Subject: Metal-gear micro servo for glider wings

Hello,

We make radio-control components and want to add a high-voltage metal-gear micro servo for model gliders. It moves one flap or aileron from inside a thin wing. We plan 20,000 a year and need a factory cost below 15 euros.

It must drop into the frames our customers already have: a 23 x 10.5 mm opening and two 1.8 mm screws 27.7 mm apart. Total height, output included, may be 27 mm. Mass should be 10 g, not counting the wire of the lead. It takes our 25-tooth, 5 mm arms with an M2.5 screw, and pushrods sit up to 10 mm out. The lead ends in the usual three-way receiver plug (2.54 mm pitch, 0.64 mm pins) and must stand a 20 N tug.

Supply is 6.0 to 8.4 V. At 7.4 V we need 0.294 N m at stall and 60 degrees in 0.11 s. The drive must also survive its stall at 8.2 V, 0.333 N m. It should hold 1 kg on a 10 mm arm for long spells. Travel is 60 degrees each way, commanded by a 1520 microsecond neutral pulse, up to 333 times a second.

Wings get dusty and reach 50 °C in the sun, but stay dry. A hard landing can push a surface past its travel, and the servo must not lose its position sense. Free play makes surfaces flutter, so keep it small and tell us what it comes to.

We run plastic and metal-powder moulding, die casting, stamping, automatic lathes, grinding, hardening, board assembly and gear hobbing down to module 0.3. Around us are the usual suppliers of motors, bearings, instrument parts, drawn profiles, springs, connectors and cut film.

Regards,
Product management

---

**What the wing asks of the drive**

One kilogram on a 10 mm arm is 0.098 N m, a third of the stall torque. The teeth are sized for 0.333 N m, the stall at 8.2 V. At that torque the pushrod pulls 33 N on a 10 mm arm, above the upper bearing, so it also tips the shaft. Sixty degrees in 0.11 s is an average of 545 degrees a second, starting and braking included.

The frame sets a body of 22.5 x 10 mm. With 0.8 mm walls, 8.4 mm is left inside.

**Standing the motor up**

An 8 mm coreless motor, 12 mm long, nearly fills that width. Lying down it loses twice. Beside the 7.4 mm position sensor, the 20.9 mm inner length leaves 1.5 mm for its pinion and mesh. Under the sensor it makes the servo too tall: the column from the sensor's underside to the end of the output is 19.4 mm, and on a can whose top is at 12.4 mm that gives 31.8 mm against 27.

So the motor stands at one end and the output at the other. The first mesh lies above the can, which raises a tower there to 23.8 mm. The deck round the output stays at 19.8 mm to leave the arm room, and the tower's corners are chamfered toward it.

**Five small steps down to the output**

The motor gives 2.45 mN m at stall on 7.4 V. Five spur stages (28/10, 36/9, 26/9, 23/9, 24/9) give 220 to 1. With 45% lost in meshes and bearings, the output has 0.00245 x 220.5 x 0.55 = 0.297 N m. The free motor, at 35,000 rpm, would turn the output at about 950 degrees a second, which leaves a margin for drag, starting and braking.

Four equal stages would need about 35 teeth on the last wheel. At module 0.3 that is 10.9 mm across, too wide for the body. With 24 teeth there, the other wheels need about 39. The one before the last, at module 0.2, then reaches 4.0 mm from its axis and runs into the output's shaft, which stands 4.95 mm away. Five stages keep the largest wheel at 7.56 mm.

The last mesh carries 0.333 / 0.0036 = 93 N. On a 3 mm face at module 0.3, with a form factor of 0.33, the root sees about 310 MPa. Aluminium 6061-T6 yields at about 276 MPa, so this wheel is case-hardened 16MnCr5. The second, third and fourth gears come to 320 to 370 MPa and are of the same steel. The first wheel sees only about 60 MPa. It is aluminium, because it reverses fastest after the motor.

**Making teeth this fine**

Only the last mesh is coarse enough to hob. Its wheel is hobbed, but its pinion stands against a larger wheel, where a hob cannot run out. The other steel teeth are metal injection moulded, on the second to fourth gears with wheel and pinion in one, and whether 20,000 a year pays for the moulds is still to be costed. The first mesh is parted off drawn pinion rod: brass for the motor pinion, light alloy for the wheel. Pinions are shifted out by 0.4 module and wheels in by the same, which thickens the feet of the nine- and ten-tooth pinions and keeps the centre distances.

**Bearings where they earn their cost**

The first spindle runs at up to 14,200 rpm on 8.4 V, so it alone gets ruby jewels. The next three gears turn on bought needle rollers, 0.8 and 1.2 mm thick, with 0.02 mm play.

The output runs in one oil-filled bronze bushing under the spline. Tooth load and arm pull together put up to 115 N on it, 10 MPa on the plain length of its bore. A ball bearing of 5 mm bore is 8 mm across. It would leave about 0.6 mm of end wall and cost more. The output's lower end runs straight in the reamed nylon deck, at about 55 N / (3.0 x 2.4) = 7.6 MPa. That saves a second bushing; its wear is to be tested.

**A case in three storeys**

The middle case has a 1.5 mm gear deck. Gears go in from above; motor, sensor and board from below. All three case parts are injection moulded in PA6-GF30. Moulded holes alone would not hold the gear centres, so the seats of the pins are cored small and reamed in a jig. A bracket over the motor holds the lower jewel, and a dowel ties that bracket to the top case beside the second mesh. Tapered lips at the seams are there to keep dust out, and the upper ones wedge tight.

**Knowing the angle, and surviving a knock**

A potentiometer sits on the output's own axis, its flatted shaft pressed into the output gear. It reads the arm, not the motor, and is cheap. Its track covers 200 degrees. A lug under the output wheel meets the case at 75 degrees each way, so a knock should not push the wiper off the track. At 0.333 N m the lug presses with about 135 N.

**Electronics, heat and the lead**

The board, 0.6 mm thick, lies in the bottom cover with room for parts on both sides. A 4.8 mm tongue runs between the screw bosses to the sensor's three wires; two more wires go to the motor. An insulating film separates can and board.

The winding has 6 ohms, so at 8.4 V a stall draws at most 1.4 A; the plug's contacts take 3 A. At 7.4 V a stall makes 9.1 W of heat, and the lasting load, at a third of the current, 1.0 W. The controller therefore works out the winding's heat and folds the drive back in a stall.

The lead is bonded in a soft strain relief with a flange behind the wall. About 10 mm² of flange takes the tug, 2 MPa at 20 N.

**Putting it together, and opening it again**

Jewel, pins and dowel are pressed into the middle case. The motor goes in dry from below and is glued at the mouth of its bore, away from the gears. Third, fourth, output, second and first gears follow from above. When the top case comes down, the pins enter their seats 0.4 mm before the upper pivot reaches its jewel, so the pivot is guided in. Sensor, strain relief, board and cover follow from below, with four M1 screws. The lower pin seats are 0.005 mm tighter than the upper ones, so the pins stay put when the case is opened.

**Against the brief**

- Frame: the body fits the 23 x 10.5 mm opening, 22.55 mm long with its gate scar and 10.2 mm wide over the labels; the 2.0 mm holes for the 1.8 mm screws are 27.7 mm apart. The strain relief stands 6.8 mm out of the end wall, 29.3 mm with the body, so getting it past the frame's edge, tilted or bent, is to be tested; if it jams, it must be shortened.
- Height: met, 24.3 mm against 27.
- Mass: missed. Case 3.2, motor 3.1, output 2.1, other gears and pins 1.4, board and sensor 0.6, strain relief and plug 0.5 add up to an estimated 10.9 g. The output shaft is already drilled 12 mm deep to save weight. Before release another 0.9 g must come off, or the buyer must agree to 11 g. The model still lacks that saving.
- Stall torque: 0.297 N m worked out with a cold winding and an assumed loss, only 1% in hand; to be tested. At 50 °C copper resists 12% more, which leaves about 0.27 N m, a miss in a hot wing; the motor needs a stronger winding or the train a higher ratio.
- Strength at 0.333 N m: tooth roots hold a stall on paper, 370 MPa against a core yield of about 600. Flank pressure is high at stall, about 1,800 to 2,100 MPa in the four steel meshes, where case-hardened flanks endure about 1,500. How many stalls they last must be worked out, or the faces widened; to be tested.
- Speed, lasting load, supply range and pulse: to be tested.
- Heat: with the drive folded back, a stalled winding is estimated at 90 K above the air, so 140 °C in a 50 °C wing, against 155 °C for its class; to be tested.
- Travel: met at the shaft, 60 degrees each way within stops at 75. A 10 mm arm set square across the case brings its pushrod hole to about 0.5 mm from the tower's corner at 60 degrees, so its blade must lie above the tower. Whether the buyer's arms do is to be asked; if not, the output must stand higher.
- Arm screw and plug: met by their standard sizes, an M2.5 thread and three ways at 2.54 mm for 0.64 mm pins. The spline has 25 teeth and is 4.94 mm across; its fit in the arms is to be tested.
- Knock: stops at 75 degrees; impact to be tested.
- Dust: lips at the seams and a squeezed neck round the lead, no gaskets; to be tested.
- Lead tug: to be tested.
- Free play: estimated at 1.2 degrees, 0.2 mm on a 10 mm arm. Teeth give 0.34 degrees and bearings the rest, despite gears picked by size. This is the main weak spot, and the price of plain bearings and reamed bores. It stays open: the buyer must say if it is small enough against flutter, or the gears' 0.02 mm play on their pins must shrink.
- Cost: not costed; part prices and assembly time must be added up against 15 euros before release. Moulded gears, bought rollers, a single bushing, two jewels and the potentiometer serve it.

design.py (build123d, millimetres) builds the pieces and their assembly, and ends with product, the parts list, where each made piece names the folder of its shop programs. Its other words: bodies: what moves as one, the first standing still; joins: how the copies of a body hold; joints: a tree, each at 0 in the pose drawn; couples: gears, screws, belts and cables; cables: drawn only; order: each copy with the way it comes from, and how far; show: about six seconds of the product at work; yearly: how many are made in a year; spec: the ratings, loads, sizes and flows of such a product; drives: what moves each axis; tools: tool points with their payload. Part 1 of 2:

FILE: design.py
"""The case pieces and most gears are drawn at their true heights; round pieces stand on their own axis."""
import math
from collections import namedtuple
from functools import cache

from build123d import *


# Case
LENGTH, WIDTH, HEIGHT = 22.5, 10.0, 23.8
CORNER_R, EDGE_R = 1.05, 0.3
LOWER_SEAM, UPPER_SEAM, DECK = 4.4, 12.6, 19.8
TOWER_X, TOWER_CHAMFER = -1.2, 1.6
TAB_SPAN, TAB_Z, TAB_T, TAB_R, TAB_EDGE_R = 31.2, 15.0, 1.1, 1.5, 0.15
MOUNT_PITCH, MOUNT_D = 27.7, 2.0
GATE_X, GATE_WELL_D, GATE_WELL_DEPTH, GATE_PIP_D, GATE_PIP_H = -3.5, 2.9, 0.5, 0.65, 0.2
OUTPUT = (6.6, 0)
SCREW_X, SCREW_Y, TOWER_HOLE_D = 10.05, 3.75, 1.1
LABEL_L, LABEL_H, LABEL_R, LABEL_Z, FILM = 20.3, 7.2, 0.6, 8.7, 0.1
SEAL_L, SEAL_W = 10.5, 7.0  # oval seal, flush in the base
SCAR_W, SCAR_H, SCAR_T = 1.6, 0.6, 0.05  # where the middle case's gate is cut off
WALL, DRAFT, INNER_R = 0.8, 0.5, 0.3
LIP_T, LIP_H, LIP_TAPER, SIDE_LIP, END_LIP = 0.37, 0.6, 10, 16.4, 4.0  # half laps at both seams
LIP_PLAY, LIP_GRIP = 0.05, 0.02  # a side: the lower lips are loose, the upper ones wedge tight at their root
SCREW_D, SCREW_L, HEAD_D, HEAD_H = 1.0, 15.0, 1.5, 0.45  # thread-forming M1
CLEAR_D, PILOT_D, PILOT_TOP, HEAD_SEAT, SCREW_BOSS_R = 1.1, 0.8, 16.2, 0.5, 1.2
GEAR_DECK, GEAR_DECK_T, THRUST_H, THRUST_D = 8.8, 1.5, 0.2, 1.4
SEAT_TOP, SEAT_ROOF, SEAT_FLOOR, SEAT_WALL = 19.1, 18.1, 5.9, 0.75  # blind seats of the pins, reamed in a jig
REAM_STOCK, CORED = 0.1, 2 / 3  # the foot's bearing is moulded this much smaller a side, the pins' seats at this share of their size
JEWEL_BOSS_D = 3.2
BRACKET_X, BRACKET_ROOF_X, BRACKET_ROOF_W, BRACKET_ROOF_T = (-4.0, -1.4), -8.2, 6.2, 0.75  # stands over the motor and holds the lower jewel
DOWEL, DOWEL_L = (-1.7, -2.9), 4.0  # ties the bracket to the top case beside the second mesh
STOP_ANGLE, STOP_R, STOP_L = 75, 1.95, 3.0  # end stops each way from neutral
FINGER_X, FINGER_W, LEDGE = (-1.9, 3.1), 0.9, 0.9  # four fingers, each over a ledge
BOARD_ROOM, PIP_D, PIP_CRUSH = 0.2, 0.6, 0.04  # each finger stops short and ends in a pip, which crushes to the board's thickness

# Motor, potentiometer and bearings
MOTOR = (-6.3, 0)
CAN_D, CAN_L, CAN_Z, NOSE_D, NOSE_H, MOTOR_SHAFT_D = 8.0, 12.0, 4.4, 2.0, 0.6, 0.7
CAN_WALL, END_CAP, MAGNET_D, MAGNET_L, WINDING_T, AIR_GAP = 0.45, 1.8, 5.8, 8.4, 0.35, 0.15
TERMINAL_Y, TERMINAL_H, GLUE_GAP = 3.0, 0.6, 0.1
RIB_D, RIB_GRIP = 0.6, 0.04  # ribs round the can and round the potentiometer's shaft, deep enough to grip over the moulds' tolerance
WELL_D, WELL_DEPTH, WELL_ANGLE = 1.2, 2.0, 40  # two glue wells at the mouth of the motor's bore, filled once it is home
PAD_L, PAD_W = 6.0, 4.6
POT_D, POT_H, POT_FLAT, POT_SHAFT_D, POT_SHAFT_AF, POT_SHAFT_TOP = 7.4, 2.4, 3.0, 1.4, 1.05, 9.7
POT_LUG_X, POT_LUG_H, POT_PITCH = 4.4, 0.8, 1.4
BUSH_D, BUSH_BORE, BUSH_TOP = 5.7, 5.0, 20.0
BUSH_Z, BUSH_FLANGE_D = 17.5, 6.4
JEWEL_D, JEWEL_T, JEWEL_MOUTH_D, UPPER_JEWEL_Z, JEWEL_RELIEF_D, JEWEL_RELIEF = 1.6, 0.4, 0.85, 21.7, 1.0, 0.45
PIN_PLAY, BUSH_PLAY, FOOT_PLAY, JEWEL_PLAY = 0.02, 0.015, 0.01, 0.01  # on diameters; the bushing's bore is sized last, after it is pressed in
PLAY = 0.04  # inside the bought units
END_PLAY, WHEEL_ROOM, LEAD_IN = 0.1, 0.15, 0.1  # at each end of a gear, round its tips
PRESS, CRUSH = 0.01, 0.08  # interference: in a reamed hole, and across the flats of a moulded seat

# Output shaft: takes the arms of the 25-tooth, 5 mm micro servo spline, and an M2.5 arm screw
SPLINE_TEETH, SPLINE_D, SPLINE_ROOT_D = 25, 4.94, 4.55
SPLINE_Z, SHAFT_TOP, SPLINE_CHAMFER = 21.0, 24.3, 0.2
NECK_D, JOURNAL_TOP = 4.2, 20.3
ARM_THREAD_D, ARM_THREAD_PITCH, ARM_MOUTH_D = 2.5, 0.45, 2.7
ARM_THREAD_L, TAP_DRILL_D, TAP_DRILL_L = 4.5, 2.05, 12.0
SHOULDER_D, STEM_D, FOOT_D, FOOT_Z, FOOT_TOP, FOOT_BOSS_D = 5.9, 3.6, 3.0, 7.5, 10.2, 4.3
SOCKET_TOP, SOCKET_PLAY, SOCKET_RIB_Y, SOCKET_RIB_L, SOCKET_MOUTH_D = 9.9, 0.04, 0.35, 1.2, 1.7  # keys the potentiometer's shaft
LUG_R, LUG_W, LUG_Z = 3.05, 1.2, 10.5  # ends under the wheel's roots, clear of the hob

# Gear train, motor first: module, pinion teeth, wheel teeth, underside and face width of the wheel, backlash of the mesh. 220 to 1.
# With the bearings' play the output is free by 1.2 degrees; the last two meshes are matched from gears sorted in steps of 0.004.
Stage = namedtuple("Stage", "module pinion wheel z face backlash")
STAGES = [Stage(0.14, 10, 28, 18.2, 1.2, 0.03), Stage(0.14, 9, 36, 17.3, 0.65, 0.025), Stage(0.18, 9, 26, 9.1, 1.4, 0.01), Stage(0.2, 9, 23, 10.75, 2.5, 0.008), Stage(0.3, 9, 24, 13.7, 3.0, 0.012)]
PRESSURE_ANGLE, SHIFT = 20, 0.4  # pinions shifted out, wheels in; the backlash comes off the wheels
PINION_ADDENDUM, TIP_ROOM, ROOT_ROUND = 0.9, 0.25, 0.55  # in modules: short enough for a tip land of 0.4, under the other gear's tips, least height of the round root
FIRST_ANGLE, SECOND_ANGLE, LAST_ANGLE = 38, -6, 199  # motor to gear 1, gear 1 to gear 2, output to gear 4
MOTOR_PINION_Z, MOTOR_PINION_L = 17.9, 1.7
FIRST_PIVOT_D, FIRST_NECK_D, FIRST_PIVOT_L, PIVOT_POINT = 0.6, 1.0, 0.7, 0.2
FIRST_HUB_D, STUB_GRIP = 1.2, 0.08  # the light wheel is pressed on its pinion's stub teeth
THIN_PIN_D, THICK_PIN_D, PIN_L = 0.8, 1.2, 13.0  # gears 2 and 3 turn on thin pins, gear 4 on the thick one
THIN_BORE, THICK_BORE = THIN_PIN_D + PIN_PLAY, THICK_PIN_D + PIN_PLAY  # the pins are bought to size, so the play is reamed into the gears
SECOND_HUB_D, THIRD_SLEEVE_D, GEAR_TOP = 1.8, 1.45, 16.8

# Board
BOARD_Z, BOARD_T, BOARD_L, BOARD_W = 2.0, 0.6, 17.4, 8.1
TONGUE_X, TONGUE_W, BOARD_R = 10.2, 4.8, 0.5
WIRE_HOLE_D, INNER_WIRE_D = 0.6, 0.5
LEAD_PADS = [(-7.4, y) for y in (-1.3, 0, 1.3)]  # signal, supply, ground
MOTOR_PADS = [(-3.2, y) for y in (-TERMINAL_Y, TERMINAL_Y)]
POT_PADS = [(9.2, y) for y in (-POT_PITCH, 0, POT_PITCH)]  # 3.3 V, wiper, ground

# Strain relief, lead and plug
RELIEF_Z, COLLAR, COLLAR_L, BOOT_ROOT, BOOT_TIP, RELIEF_L, RELIEF_R = 3.7, (6.0, 4.0), 2.0, (5.2, 3.5), (4.3, 1.9), 6.8, 0.4
BOOT_LEDGE, BOOT_CROWN = 0.5, 0.15  # the boot's broad faces rise between two narrow ledges
NOTCH, KEEPER_W, KEEPER_Z, KEEPER_L = (4.2, 2.5), 5.4, 1.0, 1.2  # a flange behind the wall, below and on both sides of the notch
NECK_SQUEEZE, LEAD_GRIP = 0.3, 0.1  # the case squeezes the neck, and the relief is stretched over the lead
CORE_D = 1.2
# Middle core: x, y, z and the ribbon's twist in degrees
LEAD_PATH = [(-20.0, -0.2, 3.7, 35), (-22.8, -1.1, 3.6, 70), (-27.5, -4.2, 2.8, 105), (-30.8, -8.8, 2.0, 130), (-32.0, -16.7, 1.4, 150), (-31.4, -26.8, 2.0, 170),
             (-30.7, -36.3, 4.0, 195), (-30.0, -45.8, 6.0, 215), (-29.0, -52.6, 7.2, 235), (-26.9, -57.0, 7.6, 250), (-22.6, -59.2, 7.6, 275), (-18.9, -57.1, 7.2, 295),
             (-16.0, -50.4, 6.2, 300), (-12.9, -41.3, 5.0, 305), (-8.9, -33.0, 3.8, 290), (-6.0, -25.6, 2.8, 275), (-3.6, -20.9, 2.2, 265), (0.0, -19.3, 2.0, 260),
             (2.8, -21.6, 2.0, 260), (3.2, -26.0, 2.4, 260), (1.4, -33.8, 4.2, 255), (-0.3, -42.5, 6.2, 250), (-1.9, -52.2, 7.6, 245), (-3.6, -58.5, 7.8, 245),
             (-4.9, -62.6, 7.3, 255), (-4.8, -64.6, 5.9, 280), (-4.0, -63.2, 4.4, 310), (-3.7, -58.5, 3.5, 330)]
# JR three-way plug: 2.54 pitch, for 0.64 square pins
PLUG_L, PLUG_W, PLUG_H, PLUG_PITCH, PLUG_PIN = 14.0, 7.8, 2.6, 2.54, 0.64
PLUG_KEY, LATCH_X, LATCH_W, WINDOW_DEPTH, WINDOW_X = 0.7, 5.2, 1.5, 0.65, (8.4, 10.4)
CONTACT, CONTACT_X, CONTACT_BOX_X, CONTACT_T, BARB = 1.6, (1.0, 13.3), 8.5, 0.2, 0.4
PLUG_AT, PLUG_YAW, PLUG_ROLL = (-2.6, -51.6), 66, -27

TRAVEL = 60  # degrees each way from neutral, as commanded

ON_FLOOR = (Align.CENTER, Align.CENTER, Align.MIN)
SLOPE = math.tan(math.radians(DRAFT))
SCREWS = [(sx * SCREW_X, sy * SCREW_Y) for sx in (-1, 1) for sy in (-1, 1)]
CAN_TOP = CAN_Z + CAN_L
BRACKET_TOP = CAN_TOP + BRACKET_ROOF_T
THRUST_Z = GEAR_DECK + THRUST_H
POT_TOP = GEAR_DECK - GEAR_DECK_T
POT_RIB_X = OUTPUT[0] - POT_FLAT - GLUE_GAP
BOARD_TOP = BOARD_Z + BOARD_T
PLUG_PLACE = Pos(*PLUG_AT, PLUG_W / 2 * math.sin(math.radians(-PLUG_ROLL))) * Rot(0, 0, PLUG_YAW) * Rot(PLUG_ROLL, 0, 0)


def polar(origin, distance, angle):
    return origin[0] + distance * math.cos(math.radians(angle)), origin[1] + distance * math.sin(math.radians(angle))


def bearing(a, b):
    return math.degrees(math.atan2(b[1] - a[1], b[0] - a[0]))


def tip_r(stage, wheel):
    return stage.module * (stage.wheel / 2 + 1 - SHIFT if wheel else stage.pinion / 2 + PINION_ADDENDUM + SHIFT)


def centres(stage):
    return stage.module * (stage.pinion + stage.wheel) / 2


def lay_out_train():
    """The six axes from motor to output, and the turn of each gear that puts its teeth in mesh."""
    apart = [centres(s) for s in STAGES]
    first = polar(MOTOR, apart[0], FIRST_ANGLE)
    second = polar(first, apart[1], SECOND_ANGLE)
    fourth = polar(OUTPUT, apart[4], LAST_ANGLE)
    span = math.dist(second, fourth)
    swing = math.degrees(math.acos((apart[2] ** 2 + span ** 2 - apart[3] ** 2) / (2 * apart[2] * span)))
    axes = [MOTOR, first, second, polar(second, apart[2], bearing(second, fourth) + swing), fourth, OUTPUT]
    turns = [0.0]
    for s, a, b in reversed(list(zip(STAGES, axes, axes[1:]))):
        line = bearing(a, b)
        turns.insert(0, (line - (180 - s.wheel * (line + 180 - turns[0])) / s.pinion) % (360 / s.pinion))
    return axes, turns


AXES, TURNS = lay_out_train()
FIRST, SECOND, THIRD, FOURTH = AXES[1:5]
PINS = [(SECOND, THIN_PIN_D), (THIRD, THIN_PIN_D), (FOURTH, THICK_PIN_D)]
PIN_Z, DOWEL_Z = SEAT_TOP - PIN_L, SEAT_TOP - DOWEL_L
# Seats of pins and dowel: place, diameter, mouth and floor; the lower ones are the tighter, and keep the pins when the case is opened
UPPER_SEATS = [(at, d - PRESS / 2, mouth, SEAT_TOP) for (at, d), mouth in zip([*PINS, (DOWEL, THIN_PIN_D)], (SEAT_ROOF, SEAT_ROOF, GEAR_TOP + END_PLAY, BRACKET_TOP + END_PLAY))]
LOWER_SEATS = [*((at, d - PRESS, mouth, SEAT_FLOOR) for (at, d), mouth in zip(PINS, (THRUST_Z, THRUST_Z, STAGES[3].z - END_PLAY))), (DOWEL, THIN_PIN_D - PRESS, BRACKET_TOP, DOWEL_Z - PIN_Z + SEAT_FLOOR)]


def level(z):
    return Plane.XY.offset(z)


def post(at, d, z0, z1, mode=Mode.ADD):
    """An upright round boss or hole."""
    with Locations((*at, z0)):
        Cylinder(d / 2, z1 - z0, align=ON_FLOOR, mode=mode)


def lead_in(at, d, z, way, size=LEAD_IN):
    """Chamfers the mouth at z of a hole that runs up (way 1) or down (-1) from there."""
    with Locations(Plane((*at, z), z_dir=(0, 0, way))):
        Cone(d / 2 + size, d / 2 - size, 2 * size, align=ON_FLOOR, mode=Mode.SUBTRACT)


def bore(d, z0, z1, stock=0.0):
    """A gear's bore, with a lead-in at each end."""
    post((0, 0), d - 2 * stock, z0, z1, Mode.SUBTRACT)
    lead_in((0, 0), d, z0, 1)
    lead_in((0, 0), d, z1, -1)


def drill_for(d):
    return round(CORED * d, 1)


def pin_seat(at, d, mouth, floor, reamed):
    """A pin's blind seat as it is moulded, or after reaming; it ends in the drill's point."""
    way, core_d = math.copysign(1, floor - mouth), drill_for(d)
    post(at, d if reamed else core_d, min(mouth, floor), max(mouth, floor), Mode.SUBTRACT)
    lead_in(at, d, mouth, way)
    if reamed:
        with Locations(Plane((*at, floor), z_dir=(0, 0, way))):
            Cone(core_d / 2, 0, core_d / 2 / math.tan(math.radians(59)), align=ON_FLOOR, mode=Mode.SUBTRACT)


@cache
def gear_teeth(stage, wheel):
    """Involute outline of a stage's wheel or pinion, with round roots and a tooth on +x."""
    m, count, shift, thinned = stage.module, *((stage.wheel, -SHIFT, stage.backlash) if wheel else (stage.pinion, SHIFT, 0))
    angle = math.radians(PRESSURE_ANGLE)
    base_r, top_r = m * count / 2 * math.cos(angle), tip_r(stage, wheel)
    root_r = centres(stage) - tip_r(stage, not wheel) - m * TIP_ROOM
    foot_r = max(base_r, root_r + m * ROOT_ROUND)
    flank = [foot_r + (top_r - foot_r) * f for f in (0, 0.05, 0.2, 0.45, 0.7, 1)]
    involute = lambda a: math.tan(a) - a
    half = lambda r: math.degrees((math.pi / 2 + 2 * shift * math.tan(angle) - thinned / m) / count + involute(angle) - involute(math.acos(min(base_r / r, 1))))
    at = lambda r, a: polar((0, 0), r, a)
    with BuildSketch(mode=Mode.PRIVATE) as teeth:
        with BuildLine():
            for k in range(count):
                mid, step = 360 * k / count, 360 / count
                for side in (-1, 1):
                    Spline(*[at(r, mid + side * half(r)) for r in flank])
                ThreePointArc(at(top_r, mid - half(top_r)), at(top_r, mid), at(top_r, mid + half(top_r)))
                ThreePointArc(at(foot_r, mid + half(foot_r)), at(root_r, mid + step / 2), at(foot_r, mid + step - half(foot_r)))
        make_face()
    return teeth.sketch


def seat(at, z, d, flats, depth):
    """A moulded seat for a round piece, from its mouth at z: its flats crush, and so grip and centre it over the mould's tolerance."""
    with BuildSketch(mode=Mode.PRIVATE) as section:
        Circle(d / 2 + CRUSH / 2)
        RegularPolygon((d - CRUSH) / 2, flats, major_radius=False, mode=Mode.INTERSECT)
    extrude(Pos(*at, z) * section.sketch, depth, mode=Mode.SUBTRACT)
    lead_in(at, d, z, math.copysign(1, depth))


def lips(play=0.0):
    """Plan of the half laps along the four walls; with play, of the rebates that take them."""
    inner = 2 * WALL + 2 * abs(play)
    with BuildSketch(mode=Mode.PRIVATE) as plan:
        Rectangle(SIDE_LIP + 4 * abs(play), WIDTH - 2 * (WALL - LIP_T - play))
        Rectangle(LENGTH - 2 * (WALL - LIP_T - play), END_LIP + 4 * abs(play))
        Rectangle(LENGTH - inner, WIDTH - inner, mode=Mode.SUBTRACT)
    return plan.sketch


def make_lips(z, height):
    """The lips on a seam, tapered outside as their lead-in."""
    with BuildPart(mode=Mode.PRIVATE) as lap:
        extrude(level(z) * lips(), height)
        with BuildSketch(level(z)):
            Rectangle(LENGTH - 2 * (WALL - LIP_T), WIDTH - 2 * (WALL - LIP_T))
        extrude(amount=height, taper=LIP_TAPER, mode=Mode.INTERSECT)
    return lap.part


def inside_plan():
    """Plan of the room between the walls and the four screw bosses."""
    with BuildSketch(mode=Mode.PRIVATE) as plan:
        Rectangle(LENGTH - 2 * WALL, WIDTH - 2 * WALL)
        with Locations(*SCREWS):
            Circle(SCREW_BOSS_R, mode=Mode.SUBTRACT)
        fillet(plan.vertices(), INNER_R + LEAD_IN)
    return plan.sketch


def beside_tower(inset=0.0):
    """Plan of all that lies on the output's side of the tower's chamfered wall."""
    x, chamfer_sum = TOWER_X - inset, TOWER_X + WIDTH / 2 - TOWER_CHAMFER - inset * math.sqrt(2)
    half = [(x, chamfer_sum - x), (chamfer_sum - WIDTH, WIDTH), (LENGTH, WIDTH)]
    with BuildSketch(mode=Mode.PRIVATE) as plan:
        Polygon(*[(u, -v) for u, v in half], *reversed(half), align=None)
    return plan.sketch


def relief_notch():
    """The window for the strain relief's neck, across the lower seam."""
    with Locations((-LENGTH / 2, 0, RELIEF_Z)):
        Box(3 * WALL, *NOTCH, mode=Mode.SUBTRACT)


def make_top_case(reamed=True):
    thin_boss, thick_boss = THIN_PIN_D + 2 * SEAT_WALL, THICK_PIN_D + 2 * SEAT_WALL
    with BuildPart() as room:
        extrude(level(UPPER_SEAM) * inside_plan(), HEIGHT - WALL - UPPER_SEAM, taper=DRAFT)
        fillet(room.edges().group_by(Axis.Z)[-1], INNER_R - LEAD_IN)
        extrude(level(DECK - WALL) * beside_tower(WALL), HEIGHT - DECK + WALL, taper=-DRAFT, mode=Mode.SUBTRACT)
        # The end wall is eased round the output wheel
        with BuildSketch(level(BUSH_Z - END_PLAY)):
            with Locations(OUTPUT):
                Circle(tip_r(STAGES[4], wheel=True) + WHEEL_ROOM)
        extrude(amount=UPPER_SEAM - BUSH_Z + END_PLAY, taper=-DRAFT / 2)
        # Pad under the deck for the bushing and the upper seats
        with BuildSketch(level(SEAT_ROOF)):
            with Locations((THIRD[0] - thin_boss / 2, 0)):
                Rectangle(LENGTH, WIDTH, align=(Align.MIN, Align.CENTER))
            with Locations((TOWER_X - WALL, SECOND[1])):
                Rectangle(LENGTH / 2, thin_boss, align=(Align.MIN, Align.CENTER))
        extrude(amount=DECK - WALL - SEAT_ROOF, mode=Mode.SUBTRACT)
        # Bosses over the fourth and third gears, the fourth's ribbed to the side wall; the second wheel passes the third's open side
        with BuildSketch(level(GEAR_TOP + END_PLAY)):
            with Locations(FOURTH):
                Circle(thick_boss / 2)
                Rectangle(THICK_PIN_D, WIDTH / 2, align=(Align.CENTER, Align.MAX))
            with Locations(THIRD):
                add(half_boss(thin_boss, 0))
        extrude(amount=SEAT_ROOF - GEAR_TOP, mode=Mode.SUBTRACT)
        # Boss of the dowel, along the tower's wall
        with BuildSketch(level(BRACKET_TOP + END_PLAY)):
            with Locations(DOWEL):
                Circle(thin_boss / 2)
                Rectangle(thin_boss, WIDTH / 2, align=(Align.CENTER, Align.MAX))
        extrude(amount=HEIGHT - BRACKET_TOP, taper=-DRAFT, mode=Mode.SUBTRACT)
        # Pad under the gate well and boss of the upper jewel
        post((GATE_X, 0), GATE_WELL_D + 2 * WALL, HEIGHT - GATE_WELL_DEPTH - WALL, HEIGHT, Mode.SUBTRACT)
        with BuildSketch(level(UPPER_JEWEL_Z)):
            SlotCenterPoint((TOWER_X, FIRST[1]), FIRST, JEWEL_BOSS_D)
        extrude(amount=HEIGHT - UPPER_JEWEL_Z, mode=Mode.SUBTRACT)
    with BuildPart() as tabs:
        with BuildSketch(level(TAB_Z)):
            RectangleRounded(TAB_SPAN, WIDTH, TAB_R)
        extrude(amount=TAB_T, taper=DRAFT)
        fillet(tabs.edges().group_by(Axis.Z)[-1], TAB_EDGE_R)
    with BuildPart() as case:
        with BuildSketch(level(TAB_Z)) as outline:
            RectangleRounded(LENGTH, WIDTH, CORNER_R)
        extrude(amount=HEIGHT - TAB_Z, taper=DRAFT)
        extrude(level(DECK) * beside_tower(), HEIGHT - DECK + 1, taper=-DRAFT, mode=Mode.SUBTRACT)
        tops = [f for f in case.faces().filter_by(Plane.XY) if f.center().Z > TAB_Z + 1]
        fillet([e for f in tops for e in f.edges() if e.center().Z > DECK + 1 or e.center().X > TOWER_X + 1], EDGE_R)
        extrude(outline.sketch, TAB_Z - UPPER_SEAM, dir=(0, 0, -1))
        # Mounting tabs
        add(tabs.part)
        with Locations(level(TAB_Z + TAB_T)), GridLocations(MOUNT_PITCH, 0, 2, 1):
            Hole(MOUNT_D / 2)
        add(room.part, mode=Mode.SUBTRACT)
        extrude(level(UPPER_SEAM) * lips(-LIP_GRIP), LIP_H + END_PLAY, mode=Mode.SUBTRACT)
        # Gate well with its pip
        post((GATE_X, 0), GATE_WELL_D, HEIGHT - GATE_WELL_DEPTH, HEIGHT, Mode.SUBTRACT)
        post((GATE_X, 0), GATE_PIP_D, HEIGHT - GATE_WELL_DEPTH, HEIGHT - GATE_WELL_DEPTH + GATE_PIP_H)
        # Bearing seats
        seat(OUTPUT, SEAT_ROOF, BUSH_D, 14, DECK - SEAT_ROOF)
        seat(FIRST, UPPER_JEWEL_Z, JEWEL_D, 4, JEWEL_T)
        post(FIRST, JEWEL_RELIEF_D, UPPER_JEWEL_Z, UPPER_JEWEL_Z + JEWEL_T + JEWEL_RELIEF, Mode.SUBTRACT)
        for upper in UPPER_SEATS:
            pin_seat(*upper, reamed)
        post(THIRD, THIN_PIN_D + 2 * LEAD_IN, GEAR_TOP, SEAT_ROOF, Mode.SUBTRACT)
        # Screw pilots core their bosses up to the deck; the two under the tower run out at its top
        for at in SCREWS:
            post(at, PILOT_D, UPPER_SEAM, DECK - WALL, Mode.SUBTRACT)
            lead_in(at, PILOT_D, UPPER_SEAM, 1)
        for at in SCREWS[:2]:
            post(at, TOWER_HOLE_D, PILOT_TOP, HEIGHT, Mode.SUBTRACT)
    return case.part


def half_boss(d, angle):
    """Plan of the half of a boss that lies toward the angle."""
    with BuildSketch(mode=Mode.PRIVATE) as half:
        Circle(d / 2)
        Rectangle(d, d, rotation=angle, align=(Align.MIN, Align.CENTER), mode=Mode.INTERSECT)
    return half.sketch


def make_motor_bore():
    """The room for the can, which goes in dry between three crush ribs, and its glue wells."""
    with BuildPart(mode=Mode.PRIVATE) as room:
        with BuildSketch(level(CAN_TOP)):
            with Locations(MOTOR):
                Circle((CAN_D + GLUE_GAP) / 2)
        extrude(amount=LOWER_SEAM - LIP_H - CAN_TOP, taper=-DRAFT)
        with Locations((*MOTOR, LOWER_SEAM + WALL)), PolarLocations((CAN_D + RIB_D) / 2 - RIB_GRIP, 3, start_angle=90):
            Cylinder(RIB_D / 2, CAN_L, align=ON_FLOOR, mode=Mode.SUBTRACT)
        for side in (-1, 1):
            post(polar(MOTOR, CAN_D / 2, side * WELL_ANGLE), WELL_D, LOWER_SEAM, LOWER_SEAM + WELL_DEPTH)
    return room.part


def make_middle_case(reamed=True):
    room = make_motor_bore()
    upper_lips, lower_lips = make_lips(UPPER_SEAM, LIP_H), make_lips(LOWER_SEAM, -LIP_H)
    thin_boss, thick_boss = THIN_PIN_D + 2 * SEAT_WALL, THICK_PIN_D + 2 * SEAT_WALL
    with BuildPart() as case:
        with BuildSketch(level(LOWER_SEAM)):
            RectangleRounded(LENGTH, WIDTH, CORNER_R)
        extrude(amount=UPPER_SEAM - LOWER_SEAM, taper=DRAFT)
        add([upper_lips, lower_lips])
        with Locations((LENGTH / 2, 0, LOWER_SEAM)):
            Box(2 * SCAR_T, SCAR_W, SCAR_H, align=ON_FLOOR)
        # Sunk gear deck
        with BuildSketch(level(UPPER_SEAM)):
            add(inside_plan())
            with Locations((BRACKET_X[1], 0)):
                Rectangle(LENGTH, WIDTH, align=(Align.MAX, Align.CENTER), mode=Mode.SUBTRACT)
        extrude(amount=GEAR_DECK - UPPER_SEAM, taper=DRAFT, mode=Mode.SUBTRACT)
        # Bracket over the motor, with the dowel's boss
        with BuildSketch(level(UPPER_SEAM)):
            with Locations((sum(BRACKET_X) / 2, 0)):
                Rectangle(BRACKET_X[1] - BRACKET_X[0], WIDTH - 2 * WALL)
        extrude(amount=LIP_H)
        with BuildSketch(level(UPPER_SEAM + LIP_H)):
            with Locations((sum(BRACKET_X) / 2, 0)):
                Rectangle(BRACKET_X[1] - BRACKET_X[0], WIDTH - 2 * (WALL + END_PLAY))
        extrude(amount=BRACKET_TOP - UPPER_SEAM - LIP_H, taper=DRAFT)
        with BuildSketch(level(CAN_TOP)):
            with Locations((BRACKET_ROOF_X, 0)):
                RectangleRounded(BRACKET_X[1] - WALL / 2 - BRACKET_ROOF_X, BRACKET_ROOF_W, CORNER_R, align=(Align.MIN, Align.CENTER))
        extrude(amount=BRACKET_ROOF_T)
        with BuildSketch(level(BRACKET_TOP)):
            with Locations(DOWEL):
                Circle(thin_boss / 2 - LEAD_IN)
        extrude(amount=GEAR_DECK - BRACKET_TOP, taper=-DRAFT)
        # Slot for the second gear, which runs beside the can
        with BuildSketch(level(GEAR_DECK)):
            with Locations(Pos(*SECOND) * Rot(0, 0, bearing(MOTOR, SECOND))):
                Rectangle(2 * (math.dist(MOTOR, SECOND) - CAN_D / 2 + WHEEL_ROOM), 2 * (tip_r(STAGES[2], wheel=False) + WHEEL_ROOM))
        extrude(amount=BRACKET_TOP - GEAR_DECK, taper=-DRAFT, mode=Mode.SUBTRACT)
        add(room, mode=Mode.SUBTRACT)
        seat(MOTOR, CAN_TOP, NOSE_D, 4, BRACKET_ROOF_T)
        seat(FIRST, BRACKET_TOP, JEWEL_D, 4, -JEWEL_T)
        post(FIRST, JEWEL_RELIEF_D, CAN_TOP, BRACKET_TOP, Mode.SUBTRACT)
        # End stops, tied to the side walls
        with BuildSketch(level(UPPER_SEAM)):
            for side in (-1, 1):
                with Locations(Pos(*OUTPUT) * Rot(0, 0, side * STOP_ANGLE) * Pos(STOP_R, side * (LUG_W + STOP_L) / 2)):
                    Rectangle(WIDTH, STOP_L, align=(Align.MIN, Align.CENTER))
            Rectangle(LENGTH, WIDTH - 2 * (WALL - LEAD_IN), mode=Mode.INTERSECT)
            for at, stage in ((THIRD, STAGES[2]), (FOURTH, STAGES[3])):
                with Locations(at):
                    Circle(tip_r(stage, wheel=True) + 2 * WHEEL_ROOM, mode=Mode.SUBTRACT)
        extrude(amount=GEAR_DECK - UPPER_SEAM, taper=-DRAFT)
        # Thrust bosses; half a boss backs the thick pin up to its gear, and the third wheel passes its open side
        post(SECOND, THRUST_D, GEAR_DECK, THRUST_Z)
        post(THIRD, thin_boss, GEAR_DECK, THRUST_Z)
        extrude(Pos(*FOURTH, GEAR_DECK) * half_boss(thick_boss + WALL, bearing(THIRD, FOURTH)), STAGES[3].z - END_PLAY - GEAR_DECK)
        # Bearing of the output's foot
        post(OUTPUT, FOOT_BOSS_D, GEAR_DECK, FOOT_TOP)
        post(OUTPUT, FOOT_D - (0 if reamed else 2 * REAM_STOCK), POT_TOP, FOOT_TOP, Mode.SUBTRACT)
        lead_in(OUTPUT, FOOT_D, FOOT_TOP, -1)
        # Potentiometer pocket, and the room between it and the motor
        with BuildSketch(level(POT_TOP)):
            add(Pos(*OUTPUT) * pot_outline(GLUE_GAP))
            with Locations((POT_RIB_X - WALL, 0)):
                Rectangle(POT_RIB_X - WALL - BRACKET_X[1], WIDTH - 2 * (WALL + LEAD_IN), align=(Align.MAX, Align.CENTER))
        extrude(amount=LOWER_SEAM - POT_TOP, taper=-DRAFT, mode=Mode.SUBTRACT)
        # Lower seats of the pins, in bosses under the deck
        for at, d in PINS:
            post(at, d + 2 * SEAT_WALL, SEAT_FLOOR - WALL, POT_TOP)
        for lower in LOWER_SEATS:
            pin_seat(*lower, reamed)
        # Fingers that hold the board down
        with Locations(*[(x, side * (WIDTH / 2 - WALL - LEDGE / 2), LOWER_SEAM - LIP_H) for x in FINGER_X for side in (-1, 1)]):
            Box(FINGER_W, LEDGE, LIP_H, align=ON_FLOOR)
        with Locations(*[(x, side * (WIDTH / 2 - WALL - LEDGE / 2 - END_PLAY / 2), BOARD_TOP + BOARD_ROOM) for x in FINGER_X for side in (-1, 1)]):
            Box(FINGER_W, LEDGE - END_PLAY, LOWER_SEAM - LIP_H - BOARD_TOP - BOARD_ROOM, align=ON_FLOOR)
            Cone(LEAD_IN / 2, PIP_D / 2, BOARD_ROOM + PIP_CRUSH, align=(Align.CENTER, Align.CENTER, Align.MAX))
        relief_notch()
        for at in SCREWS:
            post(at, CLEAR_D, LOWER_SEAM, UPPER_SEAM, Mode.SUBTRACT)
            lead_in(at, CLEAR_D, LOWER_SEAM, 1)
    return case.part


def make_bottom_cover():
    with BuildPart() as room:
        extrude(level(LOWER_SEAM) * inside_plan(), WALL - LOWER_SEAM, taper=DRAFT)
        fillet(room.edges().group_by(Axis.Z)[0], INNER_R)
    with BuildPart() as cover:
        with BuildSketch(level(LOWER_SEAM)):
            RectangleRounded(LENGTH, WIDTH, CORNER_R)
        extrude(amount=-LOWER_SEAM, taper=DRAFT)
        add(room.part, mode=Mode.SUBTRACT)
        with BuildSketch(level(LOWER_SEAM)):
            add(lips(LIP_PLAY))
            with Locations((-LENGTH / 2, 0)):
                Rectangle(3 * WALL, WIDTH, mode=Mode.SUBTRACT)
        extrude(amount=-LIP_H - END_PLAY, mode=Mode.SUBTRACT)
        # Ledges for the board
        with Locations(*[(x, side * (WIDTH / 2 - WALL - LEDGE / 2 + LEAD_IN), WALL) for x in FINGER_X for side in (-1, 1)]):
            Box(LEDGE, LEDGE, BOARD_Z - WALL, align=ON_FLOOR)
        # Pocket of the strain relief's flange, between the screw bosses
        with BuildSketch(level(KEEPER_Z - END_PLAY)):
            with Locations((WALL - LENGTH / 2, 0)):
                Rectangle(2 * KEEPER_L, KEEPER_W + END_PLAY, align=(Align.MIN, Align.CENTER))
        extrude(amount=LOWER_SEAM, taper=-DRAFT, mode=Mode.SUBTRACT)
        relief_notch()
        # Recess of the seal
        with BuildSketch():
            Ellipse(SEAL_L / 2 + LEAD_IN, SEAL_W / 2 + LEAD_IN)
        extrude(amount=FILM, mode=Mode.SUBTRACT)
        for at in SCREWS:
            post(at, CLEAR_D, 0, LOWER_SEAM, Mode.SUBTRACT)
            post(at, HEAD_D + END_PLAY, 0, HEAD_SEAT, Mode.SUBTRACT)
    return cover.part


def lead_way():
    with BuildSketch(mode=Mode.PRIVATE) as way:
        SlotOverall(3 * CORE_D - LEAD_GRIP, CORE_D - LEAD_GRIP)
    return way.sketch


def make_strain_relief():
    """Along -x from the case's end wall, about the lead's axis."""
    across = lambda x: Plane.YZ.offset(x)
    with BuildPart() as relief:
        with BuildSketch(across(0)):
            RectangleRounded(*COLLAR, RELIEF_R)
        extrude(amount=-COLLAR_L)
        for narrower, higher in ((0, 0), (2 * BOOT_LEDGE, 2 * BOOT_CROWN)):
            for x, (width, height) in ((-COLLAR_L, BOOT_ROOT), (-RELIEF_L, BOOT_TIP)):
                with BuildSketch(across(x)):
                    RectangleRounded(width - narrower, height + higher, RELIEF_R)
            loft()
        with BuildSketch(across(0)):
            Rectangle(NOTCH[0] + NECK_SQUEEZE, NOTCH[1] + NECK_SQUEEZE)
        extrude(amount=WALL)
        # The flange takes the pull on the lead; it stands between the cover's floor and the middle case, and so cannot tip out
        with BuildSketch(across(WALL)):
            with Locations((0, KEEPER_Z - RELIEF_Z)):
                Rectangle(KEEPER_W, LOWER_SEAM - KEEPER_Z, align=(Align.CENTER, Align.MIN))
            Rectangle(3 * CORE_D - LEAD_GRIP, COLLAR[1], align=(Align.CENTER, Align.MIN), mode=Mode.SUBTRACT)
        extrude(amount=KEEPER_L)
        extrude(across(-RELIEF_L) * lead_way(), 2 * RELIEF_L, mode=Mode.SUBTRACT)
    return relief.part


def make_label():
    with BuildPart() as label:
        with BuildSketch():
            RectangleRounded(LABEL_L, LABEL_H, LABEL_R)
        extrude(amount=FILM)
    return label.part


def make_seal():
    with BuildPart() as seal:
        with BuildSketch():
            Ellipse(SEAL_L / 2, SEAL_W / 2)
        extrude(amount=FILM)
    return seal.part


def make_insulating_pad():
    with BuildPart() as pad:
        with BuildSketch():
            RectangleRounded(PAD_L, PAD_W, LABEL_R)
        extrude(amount=FILM)
    return pad.part


def make_bushing():
    with BuildPart() as bush:
        post((0, 0), BUSH_FLANGE_D, BUSH_Z, SEAT_ROOF)
        post((0, 0), BUSH_D, SEAT_ROOF, BUSH_TOP)
        chamfer(bush.edges().sort_by(Axis.Z)[-1], LEAD_IN)
        bore(BUSH_BORE, BUSH_Z, BUSH_TOP)
    return bush.part


def flatted(grow):
    """The potentiometer shaft's section, grown all round."""
    d, across = POT_SHAFT_D + 2 * grow, POT_SHAFT_AF + 2 * grow
    with BuildSketch(mode=Mode.PRIVATE) as section:
        Circle(d / 2)
        with Locations((d / 2 - across, 0)):
            Rectangle(d, d, align=(Align.MAX, Align.CENTER), mode=Mode.SUBTRACT)
    return section.sketch


def spline_teeth():
    step = 360 / SPLINE_TEETH
    with BuildSketch(mode=Mode.PRIVATE) as teeth:
        with BuildLine():
            for k in range(SPLINE_TEETH):
                ThreePointArc(*[polar((0, 0), d / 2, (k + f) * step) for d, f in ((SPLINE_ROOT_D, -0.5), (SPLINE_D, 0), (SPLINE_ROOT_D, 0.5))])
        make_face()
    return teeth.sketch


def pot_socket():
    """Section of the socket's far end: three ribs bite into the brass shaft, two of them at the ends of its flat."""
    reach = RIB_D / 2 - RIB_GRIP
    with BuildSketch(mode=Mode.PRIVATE) as section:
        add(flatted(SOCKET_PLAY))
        with Locations((POT_SHAFT_D / 2 + reach, 0), *[(POT_SHAFT_D / 2 - POT_SHAFT_AF - reach, side * SOCKET_RIB_Y) for side in (-1, 1)]):
            Circle(RIB_D / 2, mode=Mode.SUBTRACT)
    return section.sketch


def make_output_blank(stock=0.0, hobbed=False):
    """The output gear before its neck is turned; stock stands on the journal and the foot."""
    last = STAGES[4]
    with BuildPart() as gear:
        if hobbed:
            extrude(level(last.z) * gear_teeth(last, wheel=True), last.face)
        else:
            post((0, 0), 2 * tip_r(last, wheel=True), last.z, last.z + last.face)
        post((0, 0), SHOULDER_D, last.z + last.face, BUSH_Z - END_PLAY)
        post((0, 0), BUSH_BORE - BUSH_PLAY + 2 * stock, last.z, SPLINE_Z)
        extrude(level(SPLINE_Z) * spline_teeth(), SHAFT_TOP - SPLINE_Z)
        post((0, 0), STEM_D, FOOT_TOP + END_PLAY, last.z)
        post((0, 0), FOOT_D - FOOT_PLAY + 2 * stock, FOOT_Z, last.z)
        with Locations((0, 0, LUG_Z)):
            Box(math.sqrt(LUG_R ** 2 - LUG_W ** 2 / 4), LUG_W, last.z - LUG_Z, align=(Align.MIN, Align.CENTER, Align.MIN))
        extrude(level(FOOT_Z) * flatted(SOCKET_PLAY), SOCKET_TOP - SOCKET_RIB_L - FOOT_Z, mode=Mode.SUBTRACT)
        extrude(level(SOCKET_TOP) * pot_socket(), -SOCKET_RIB_L, mode=Mode.SUBTRACT)
        lead_in((0, 0), SOCKET_MOUTH_D - RIB_D, FOOT_Z, 1, RIB_D / 2)
    return gear.part


def make_output_gear():
    blank = make_output_blank(hobbed=True)
    r, edge = BUSH_BORE / 2, SPLINE_CHAMFER
    point = TAP_DRILL_D / 2 / math.tan(math.radians(70))
    with BuildPart() as gear:
        add(blank)
        with BuildSketch(Plane.XZ):
            # Neck under the spline, chamfered on both sides
            Polygon((NECK_D / 2, JOURNAL_TOP), (r - edge, JOURNAL_TOP), (r, JOURNAL_TOP - edge), (r, SPLINE_Z + edge), (r - edge, SPLINE_Z), (NECK_D / 2, SPLINE_Z), align=None)
            # Lead-in of the spline
            Polygon((SPLINE_D / 2 - edge, SHAFT_TOP), (SPLINE_D / 2 + edge, SHAFT_TOP - 2 * edge), (SPLINE_D / 2 + edge, SHAFT_TOP), align=None)
            # Lead-in of the foot
            Polygon((FOOT_D / 2 - edge, FOOT_Z), (FOOT_D / 2 + edge, FOOT_Z), (FOOT_D / 2 + edge, FOOT_Z + 2 * edge), align=None)
            # Tapped hole for the arm's screw, drilled on to lighten the shaft
            Polygon((0, SHAFT_TOP), (0, SHAFT_TOP - TAP_DRILL_L - point), (TAP_DRILL_D / 2, SHAFT_TOP - TAP_DRILL_L), (TAP_DRILL_D / 2, SHAFT_TOP - ARM_THREAD_L),
                    (ARM_THREAD_D / 2, SHAFT_TOP - ARM_THREAD_L), (ARM_THREAD_D / 2, SHAFT_TOP - (ARM_MOUTH_D - ARM_THREAD_D) / 2), (ARM_MOUTH_D / 2, SHAFT_TOP), align=None)
        revolve(axis=Axis.Z, mode=Mode.SUBTRACT)
    return gear.part


def make_motor_pinion():
    with BuildPart() as pinion:
        extrude(gear_teeth(STAGES[0], wheel=False), MOTOR_PINION_L)
        bore(MOTOR_SHAFT_D - PRESS, 0, MOTOR_PINION_L)
    return pinion.part


def make_first_wheel():
    with BuildPart() as wheel:
        extrude(gear_teeth(STAGES[0], wheel=True), STAGES[0].face)
        bore(FIRST_HUB_D, 0, STAGES[0].face)
    return wheel.part


def stub_teeth(stage, d):
    """A pinion's teeth cut down to d: they bite into the wheel like a knurl."""
    teeth = gear_teeth(stage, wheel=False)
    with BuildSketch(mode=Mode.PRIVATE) as stub:
        add(teeth)
        Circle(d / 2, mode=Mode.INTERSECT)
    return stub.sketch


def make_first_spindle(stock=0.0):
    low, high, wheel = BRACKET_TOP + END_PLAY, UPPER_JEWEL_Z - END_PLAY, STAGES[0]
    with BuildPart() as spindle:
        extrude(level(low) * gear_teeth(STAGES[1], wheel=False), wheel.z - low)
        extrude(level(wheel.z) * stub_teeth(STAGES[1], FIRST_HUB_D + STUB_GRIP), wheel.face + LEAD_IN)
        post((0, 0), FIRST_NECK_D, wheel.z, high)
        post((0, 0), FIRST_PIVOT_D + 2 * stock, low - FIRST_PIVOT_L, high + FIRST_PIVOT_L)
        # Pointed pivots find the jewels' mouths
        ends = spindle.edges().filter_by(GeomType.CIRCLE).group_by(Axis.Z)
        chamfer(ends[0] + ends[-1], PIVOT_POINT + stock)
    return spindle.part


def make_second_gear(stock=0.0):
    own, driven, high = STAGES[1], STAGES[2], SEAT_ROOF - END_PLAY
    shank_z = STAGES[3].z
    with BuildPart() as gear:
        extrude(level(driven.z) * gear_teeth(driven, wheel=False), shank_z - driven.z)
        with BuildSketch(level(shank_z)):
            Circle(tip_r(driven, wheel=False) + PRESS)
        extrude(amount=own.z - shank_z, taper=-DRAFT / 2)
        extrude(level(own.z) * gear_teeth(own, wheel=True), own.face)
        post((0, 0), SECOND_HUB_D, own.z, high)
        bore(THIN_BORE, driven.z, high, stock)
    return gear.part


def make_third_gear(stock=0.0):
    own, driven = STAGES[2], STAGES[3]
    with BuildPart() as gear:
        extrude(level(own.z) * gear_teeth(own, wheel=True), own.face)
        extrude(level(own.z) * gear_teeth(driven, wheel=False), driven.z + driven.face - own.z)
        post((0, 0), THIRD_SLEEVE_D, own.z, GEAR_TOP)
        bore(THIN_BORE, own.z, GEAR_TOP, stock)
    return gear.part


def make_fourth_gear(stock=0.0):
    own = STAGES[3]
    with BuildPart() as gear:
        extrude(level(own.z) * gear_teeth(own, wheel=True), own.face)
        extrude(level(own.z) * gear_teeth(STAGES[4], wheel=False), GEAR_TOP - own.z)
        bore(THICK_BORE, own.z, GEAR_TOP, stock)
    return gear.part


def make_pin(d, length):
    with BuildPart() as pin:
        post((0, 0), d, 0, length)
        chamfer(pin.edges().filter_by(GeomType.CIRCLE), LEAD_IN)
    return pin.part


def make_jewel():
    """A ring with its oil cup, the pivot's lead-in, on top."""
    hole = FIRST_PIVOT_D + JEWEL_PLAY
    with BuildPart() as jewel:
        post((0, 0), JEWEL_D, 0, JEWEL_T)
        chamfer(jewel.edges().filter_by(GeomType.CIRCLE), LEAD_IN / 2)
        post((0, 0), hole, 0, JEWEL_T, Mode.SUBTRACT)
        lead_in((0, 0), hole, JEWEL_T, -1, (JEWEL_MOUTH_D - hole) / 2)
    return jewel.part


def make_motor_can():
    """Steel can with the fixed magnet inside it, and the brush cap with two terminals."""
    with BuildPart() as can:
        post((0, 0), CAN_D, CAN_Z, CAN_TOP)
        chamfer(can.edges().filter_by(GeomType.CIRCLE), 2 * LEAD_IN)
        post((0, 0), NOSE_D, CAN_TOP, CAN_TOP + NOSE_H)
        post((0, 0), CAN_D - 2 * CAN_WALL, CAN_Z + END_CAP, CAN_TOP - CAN_WALL, Mode.SUBTRACT)
        post((0, 0), MAGNET_D, CAN_TOP - CAN_WALL - MAGNET_L, CAN_TOP)
        post((0, 0), MOTOR_SHAFT_D + PLAY, CAN_Z + WALL, CAN_TOP + NOSE_H, Mode.SUBTRACT)
        with Locations(level(CAN_Z - TERMINAL_H)), GridLocations(0, 2 * TERMINAL_Y, 1, 2):
            Box(2 * LEAD_IN, WALL, TERMINAL_H, align=ON_FLOOR)
    return can.part


def make_motor_rotor():
    """The winding is a cup that turns between magnet and can."""
    bore, floor = MAGNET_D + 2 * AIR_GAP, CAN_Z + END_CAP + AIR_GAP
    with BuildPart() as rotor:
        post((0, 0), bore + 2 * WINDING_T, floor, CAN_TOP - WALL)
        post((0, 0), bore, floor + WALL, CAN_TOP - WALL, Mode.SUBTRACT)
        post((0, 0), MOTOR_SHAFT_D, CAN_Z + WALL + END_PLAY, MOTOR_PINION_Z + MOTOR_PINION_L)
    return rotor.part


def pot_outline(play=0.0):
    """Round toward the end wall, square toward the lugs: the pocket keys it."""
    with BuildSketch(mode=Mode.PRIVATE) as outline:
        Circle(POT_D / 2 + play)
        with Locations((-POT_FLAT - play, 0)):
            Rectangle(POT_D, 2 * POT_D, align=(Align.MAX, Align.CENTER), mode=Mode.SUBTRACT)
        Rectangle(POT_FLAT + play, POT_D + 2 * play, align=(Align.MAX, Align.CENTER))
    return outline.sketch


def make_pot_body():
    with BuildPart() as pot:
        extrude(level(POT_TOP - POT_H) * pot_outline(), POT_H)
        post((0, 0), POT_SHAFT_D + PLAY, POT_TOP - POT_H, POT_TOP, Mode.SUBTRACT)
        with Locations((POT_LUG_X - OUTPUT[0], 0, POT_TOP - POT_H - POT_LUG_H)), GridLocations(0, POT_PITCH, 1, 3):
            Box(2 * LEAD_IN, WALL, POT_LUG_H, align=ON_FLOOR)
    return pot.part


def make_pot_shaft():
    with BuildPart() as shaft:
        post((0, 0), POT_SHAFT_D, POT_TOP - POT_H, POT_SHAFT_TOP)
        with Locations((POT_SHAFT_D / 2 - POT_SHAFT_AF, 0, POT_TOP + LEAD_IN)):
            Box(POT_SHAFT_D, POT_SHAFT_D, POT_H, align=(Align.MAX, Align.CENTER, Align.MIN), mode=Mode.SUBTRACT)
        chamfer(shaft.edges().group_by(Axis.Z)[-1], 2 * LEAD_IN)
    return shaft.part


def board_outline():
    with BuildSketch(mode=Mode.PRIVATE) as outline:
        Rectangle(BOARD_L, BOARD_W)
        Rectangle(TONGUE_X, TONGUE_W, align=(Align.MIN, Align.CENTER))
        fillet([v for v in outline.vertices() if abs(abs(v.X) - BOARD_L / 2) < 0.01], BOARD_R)
    return outline.sketch


def make_board():
    with BuildPart() as board:
        extrude(board_outline(), BOARD_T)
        for at in LEAD_PADS + MOTOR_PADS + POT_PADS:
            post(at, WIRE_HOLE_D, 0, BOARD_T, Mode.SUBTRACT)
    return board.part


def make_case_screw():
    """Origin under the head, the shank toward -z."""
    with BuildPart() as screw:
        post((0, 0), HEAD_D, 0, HEAD_H)
        fillet(screw.edges().sort_by(Axis.Z)[-1], 2 * LEAD_IN)
        post((0, 0), SCREW_D, -SCREW_L, 0)
        with Locations(level(HEAD_H)), PolarLocations(0, 2, angular_range=180):
            Box(SCREW_D, 2 * LEAD_IN, HEAD_H + 2 * LEAD_IN, mode=Mode.SUBTRACT)
    return screw.part

def make_plug_housing():
    """Along +x from the lead's end, latches on top."""
    way, from_x = CONTACT + 2 * LEAD_IN, (Align.MIN, Align.CENTER, Align.CENTER)
    with BuildPart() as plug:
        Box(PLUG_L, PLUG_W, PLUG_H, align=(Align.MIN, Align.CENTER, Align.MIN))
        # Keying chamfers along the nose
        with Locations(*[Pos(LATCH_X, side * PLUG_W / 2, 0) * Rot(45, 0, 0) for side in (-1, 1)]):
            Box(PLUG_L, PLUG_KEY * math.sqrt(2), PLUG_KEY * math.sqrt(2), align=from_x, mode=Mode.SUBTRACT)
        with Locations(level(PLUG_H / 2)), GridLocations(0, PLUG_PITCH, 1, 3):
            Box(CONTACT_X[1], way, way, align=from_x, mode=Mode.SUBTRACT)
            Box(PLUG_L, PLUG_PIN + 3 * LEAD_IN, PLUG_PIN + 3 * LEAD_IN, align=from_x, mode=Mode.SUBTRACT)
        # The window frees three latches, each with a barb behind its contact's box
        with Locations((LATCH_X, 0, PLUG_H)):
            Box(WINDOW_X[1] - LATCH_X, PLUG_W, 2 * WINDOW_DEPTH, align=from_x, mode=Mode.SUBTRACT)
        roof = (PLUG_H + way) / 2
        with BuildSketch(*[Plane.XZ.offset(k * PLUG_PITCH - LATCH_W / 2) for k in (-1, 0, 1)]):
            Polygon((LATCH_X, roof), (WINDOW_X[0] - 3 * BARB, roof), (WINDOW_X[0], roof - LEAD_IN - BARB), (WINDOW_X[0], PLUG_H), (LATCH_X, PLUG_H), align=None)
        extrude(amount=LATCH_W)
    return plug.part


def make_contact():
    """Along +x in its way of the plug: crimp barrel, spine, and the box that takes the pin."""
    from_x = (Align.MIN, Align.CENTER, Align.CENTER)
    with BuildPart() as contact:
        with BuildSketch(Plane.YZ.offset(CONTACT_X[0])):
            Circle(CONTACT / 2)
            Circle((CORE_D + PLAY) / 2, mode=Mode.SUBTRACT)
        extrude(amount=LATCH_X - CONTACT_X[0] - 1)
        with Locations((LATCH_X - 2, 0, (CONTACT_T - CONTACT) / 2)):
            Box(CONTACT_BOX_X - LATCH_X + 2, CONTACT / 2, CONTACT_T, align=from_x)
        with Locations((CONTACT_BOX_X, 0, 0)):
            Box(CONTACT_X[1] - CONTACT_BOX_X, CONTACT, CONTACT, align=from_x)
            Box(CONTACT_X[1] - CONTACT_BOX_X, CONTACT - 2 * CONTACT_T, CONTACT - 2 * CONTACT_T, align=from_x, mode=Mode.SUBTRACT)
    return contact.part


def lead_core(k):
    """Points and directions of one core from its pad to its contact: k is 1 for orange, 0 for red, -1 for brown."""
    pad, along = LEAD_PADS[1 - k], Vector(-1, 0, 0)
    mouth = -LENGTH / 2 - RELIEF_L
    to_plug = lambda x: (PLUG_PLACE * Pos(x, k * PLUG_PITCH, PLUG_H / 2)).position
    way = [(Vector(*pad, BOARD_TOP + CORE_D / 2), along)] + [(Vector(x, -k * CORE_D, RELIEF_Z), along) for x in (-LENGTH / 2 + WALL, mouth)]
    middle = [Vector(mouth, 0, RELIEF_Z), *(Vector(row[:3]) for row in LEAD_PATH), (PLUG_PLACE * Pos(0, 0, PLUG_H / 2)).position]
    free = [way[-1][0]]
    for before, here, after, row in zip(middle, middle[1:], middle[2:], LEAD_PATH):
        ahead = heading(before, here, after)
        left = Vector(0, 0, 1).cross(ahead).normalized()
        twist = math.radians(row[3])
        free.append(here + (left * math.cos(twist) + ahead.cross(left) * math.sin(twist)) * (k * CORE_D))
    free.append(to_plug(0))
    way += [(here, heading(before, here, after)) for before, here, after in zip(free, free[1:], free[2:])]
    way += [(to_plug(x), to_plug(1) - to_plug(0)) for x in (0, LATCH_X - 1)]
    return [["case", list(point), list(direction)] for point, direction in way]


def heading(before, here, after):
    """Direction at the middle one of three points of an arc."""
    a, b = here - before, after - here
    return (a * (b.length / a.length) + b * (a.length / b.length)).normalized()


def inner_wire(terminal, pad, colour):
    """From a terminal toward +x, then down into its hole in the board."""
    return {"d": INNER_WIRE_D, "finish": colour, "through": [["case", list(terminal), [1, 0, 0]], ["case", [*pad, BOARD_TOP], [0, 0, -1]]]}


if __name__ == "__main__":
    on_axis = lambda k, z=0: Pos(*AXES[k], z) * Rot(0, 0, TURNS[k])
    label_y = WIDTH / 2 - (LABEL_Z - LOWER_SEAM) * SLOPE
    label, jewel, screw, contact, thin_pin = make_label(), make_jewel(), make_case_screw(), make_contact(), make_pin(THIN_PIN_D, PIN_L)
    assembly = Compound(children=[
        Location() * make_middle_case(),  # Middle case-1
        Location() * make_top_case(),  # Top case-1
        Location() * make_bottom_cover(),  # Bottom cover-1
        *[Pos(*at, HEAD_SEAT) * Rot(180, 0, 0) * screw for at in SCREWS],  # Case screw
        *[Rot(0, 0, turn) * Pos(0, -label_y, LABEL_Z) * Rot(90 - DRAFT, 0, 0) * label for turn in (0, 180)],  # Label
        Location() * make_seal(),  # Seal-1
        Pos(*OUTPUT) * make_bushing(),  # Bushing-1
        *[Pos(*FIRST, z) * Rot(turn, 0, 0) * jewel for z, turn in ((BRACKET_TOP - JEWEL_T, 0), (UPPER_JEWEL_Z + JEWEL_T, 180))],  # Jewel
        Pos(*MOTOR) * make_motor_can(),  # Motor can-1
        on_axis(0) * make_motor_rotor(),  # Motor rotor-1
        on_axis(0, MOTOR_PINION_Z) * make_motor_pinion(),  # Motor pinion-1
        on_axis(1) * make_first_spindle(),  # First spindle-1
        on_axis(1, STAGES[0].z) * make_first_wheel(),  # First wheel-1
        *[Pos(*at, PIN_Z) * thin_pin for at in (SECOND, THIRD)],  # Thin pin
        on_axis(2) * make_second_gear(),  # Second gear-1
        on_axis(3) * make_third_gear(),  # Third gear-1
        Pos(*FOURTH, PIN_Z) * make_pin(THICK_PIN_D, PIN_L),  # Thick pin-1
        Pos(*DOWEL, DOWEL_Z) * make_pin(THIN_PIN_D, DOWEL_L),  # Dowel-1
        on_axis(4) * make_fourth_gear(),  # Fourth gear-1
        on_axis(5) * make_output_gear(),  # Output gear-1
        Pos(*OUTPUT) * make_pot_body(),  # Potentiometer-1
        Pos(*OUTPUT) * make_pot_shaft(),  # Potentiometer shaft-1
        Pos(*MOTOR, CAN_Z - FILM) * make_insulating_pad(),  # Insulating pad-1
        Pos(0, 0, BOARD_Z) * make_board(),  # Board-1
        Pos(-LENGTH / 2, 0, RELIEF_Z) * make_strain_relief(),  # Strain relief-1
        PLUG_PLACE * make_plug_housing(),  # Plug housing-1
        *[PLUG_PLACE * Pos(0, k * PLUG_PITCH, PLUG_H / 2) * contact for k in (-1, 0, 1)],  # Socket contact
    ])

UP, DOWN = [0, 0, 1], [0, 0, -1]
BLACK = "#1c1c1e plastic"
MOTOR_NAME = "coreless DC motor 8 x 12, 7.4 V, 6 ohm, 50 uH, 35000 rpm, 2.45 mN m at stall, class F winding"
POT_NAME = "servo potentiometer 5k linear, 200 degrees, 7.4 x 2.4 with flatted shaft"
SHAFTS = ["motor", "gear 1", "gear 2", "gear 3", "gear 4", "output"]
MESHES = [["Motor pinion-1", "First wheel-1"], ["First spindle-1", "Second gear-1"], ["Second gear-1", "Third gear-1"], ["Third gear-1", "Fourth gear-1"], ["Fourth gear-1", "Output gear-1"]]
SCREW_COPIES = [f"Case screw-{n}" for n in range(1, 5)]
PIN_COPIES = ["Thin pin-1", "Thin pin-2", "Thick pin-1", "Dowel-1"]
GEAR_STEEL = "case-hardening steel 16MnCr5"
CONTACT_COPIES = [f"Socket contact-{n}" for n in range(1, 4)]

product = {
    "name": "Metal gear micro servo",
    "yearly": 20000,
    "pieces": {
        "Top case": {"folder": "top_case", "material": "PA6-GF30", "finish": BLACK},
        "Middle case": {"folder": "middle_case", "material": "PA6-GF30", "finish": BLACK},
        "Bottom cover": {"folder": "bottom_cover", "material": "PA6-GF30", "finish": BLACK},
        "Strain relief": {"folder": "strain_relief", "material": "TPU", "finish": "black rubber"},  # 90 Shore A
        "Label": {"folder": "label", "material": "PET", "finish": "#54355f plastic"},
        "Seal": {"folder": "seal", "material": "PET", "finish": "#b4b8ba plastic"},
        "Insulating pad": {"folder": "insulating_pad", "material": "PET", "finish": "#c8801e plastic"},
        "Bushing": {"folder": "bushing", "material": "sintered bronze", "finish": "#d0aa5c bronze"},
        "Motor pinion": {"folder": "motor_pinion", "material": "brass C360", "finish": "brass"},
        "First wheel": {"folder": "first_wheel", "material": "aluminium 6061-T6", "finish": "aluminium"},
        "First spindle": {"folder": "first_spindle", "material": GEAR_STEEL, "finish": "steel"},
        "Second gear": {"folder": "second_gear", "material": GEAR_STEEL, "finish": "steel"},
        "Third gear": {"folder": "third_gear", "material": GEAR_STEEL, "finish": "steel"},
        "Fourth gear": {"folder": "fourth_gear", "material": GEAR_STEEL, "finish": "steel"},
        "Output gear": {"folder": "output_gear", "material": GEAR_STEEL, "finish": "nickel"},
        "Board": {"folder": "board", "material": "FR4", "finish": "green plastic"},
        "Case screw": {"bought": "thread-forming micro screw M1 x 15, head 1.5, cross recess", "material": "steel", "finish": "nickel", "grams": 0.09,
                       "threads": [{"male": True, "d": SCREW_D, "pitch": -0.25, "from": [0, 0, 5 - SCREW_L], "to": [0, 0, -SCREW_L]}]},
        "Thin pin": {"bought": "needle roller 0.8 x 13, grade G2", "material": "bearing steel 100Cr6", "finish": "steel", "grams": 0.05},
        "Thick pin": {"bought": "needle roller 1.2 x 13, grade G2", "material": "bearing steel 100Cr6", "finish": "steel", "grams": 0.115},
        "Dowel": {"bought": "needle roller 0.8 x 4, grade G2", "material": "bearing steel 100Cr6", "finish": "steel", "grams": 0.016},
        "Jewel": {"bought": "ruby ring jewel with oil cup 0.61 x 1.6 x 0.4", "material": "ruby", "finish": "#b0123c plastic", "grams": 0.003},
        "Motor can": {"bought": MOTOR_NAME, "material": "steel", "finish": "nickel", "grams": 2.6},  # steel can, magnet and brush cap as one
        "Motor rotor": {"bought": MOTOR_NAME, "material": "steel", "finish": "copper", "grams": 0.5},  # a copper winding on a steel shaft
        "Potentiometer": {"bought": POT_NAME, "material": "PBT-GF30", "finish": "#1f6b3a plastic", "grams": 0.3},
        "Potentiometer shaft": {"bought": POT_NAME, "material": "brass C360", "finish": "brass", "grams": 0.06},
        "Plug housing": {"bought": "JR servo plug housing, 3 ways at 2.54", "material": "PA6", "finish": BLACK, "grams": 0.16},
        "Socket contact": {"bought": "gilt crimp socket contact for 0.64 pins, 3 A", "material": "phosphor bronze", "finish": "gold", "grams": 0.07},  # its barrel is crimped on a core and its box has springs
    },
    "bodies": {
        "case": ["Middle case-1"],
        "output": ["Output gear-1", "Potentiometer shaft-1"],
        "gear 4": ["Fourth gear-1"],
        "gear 3": ["Third gear-1"],
        "gear 2": ["Second gear-1"],
        "gear 1": ["First spindle-1", "First wheel-1"],
        "motor": ["Motor rotor-1", "Motor pinion-1"],
    },
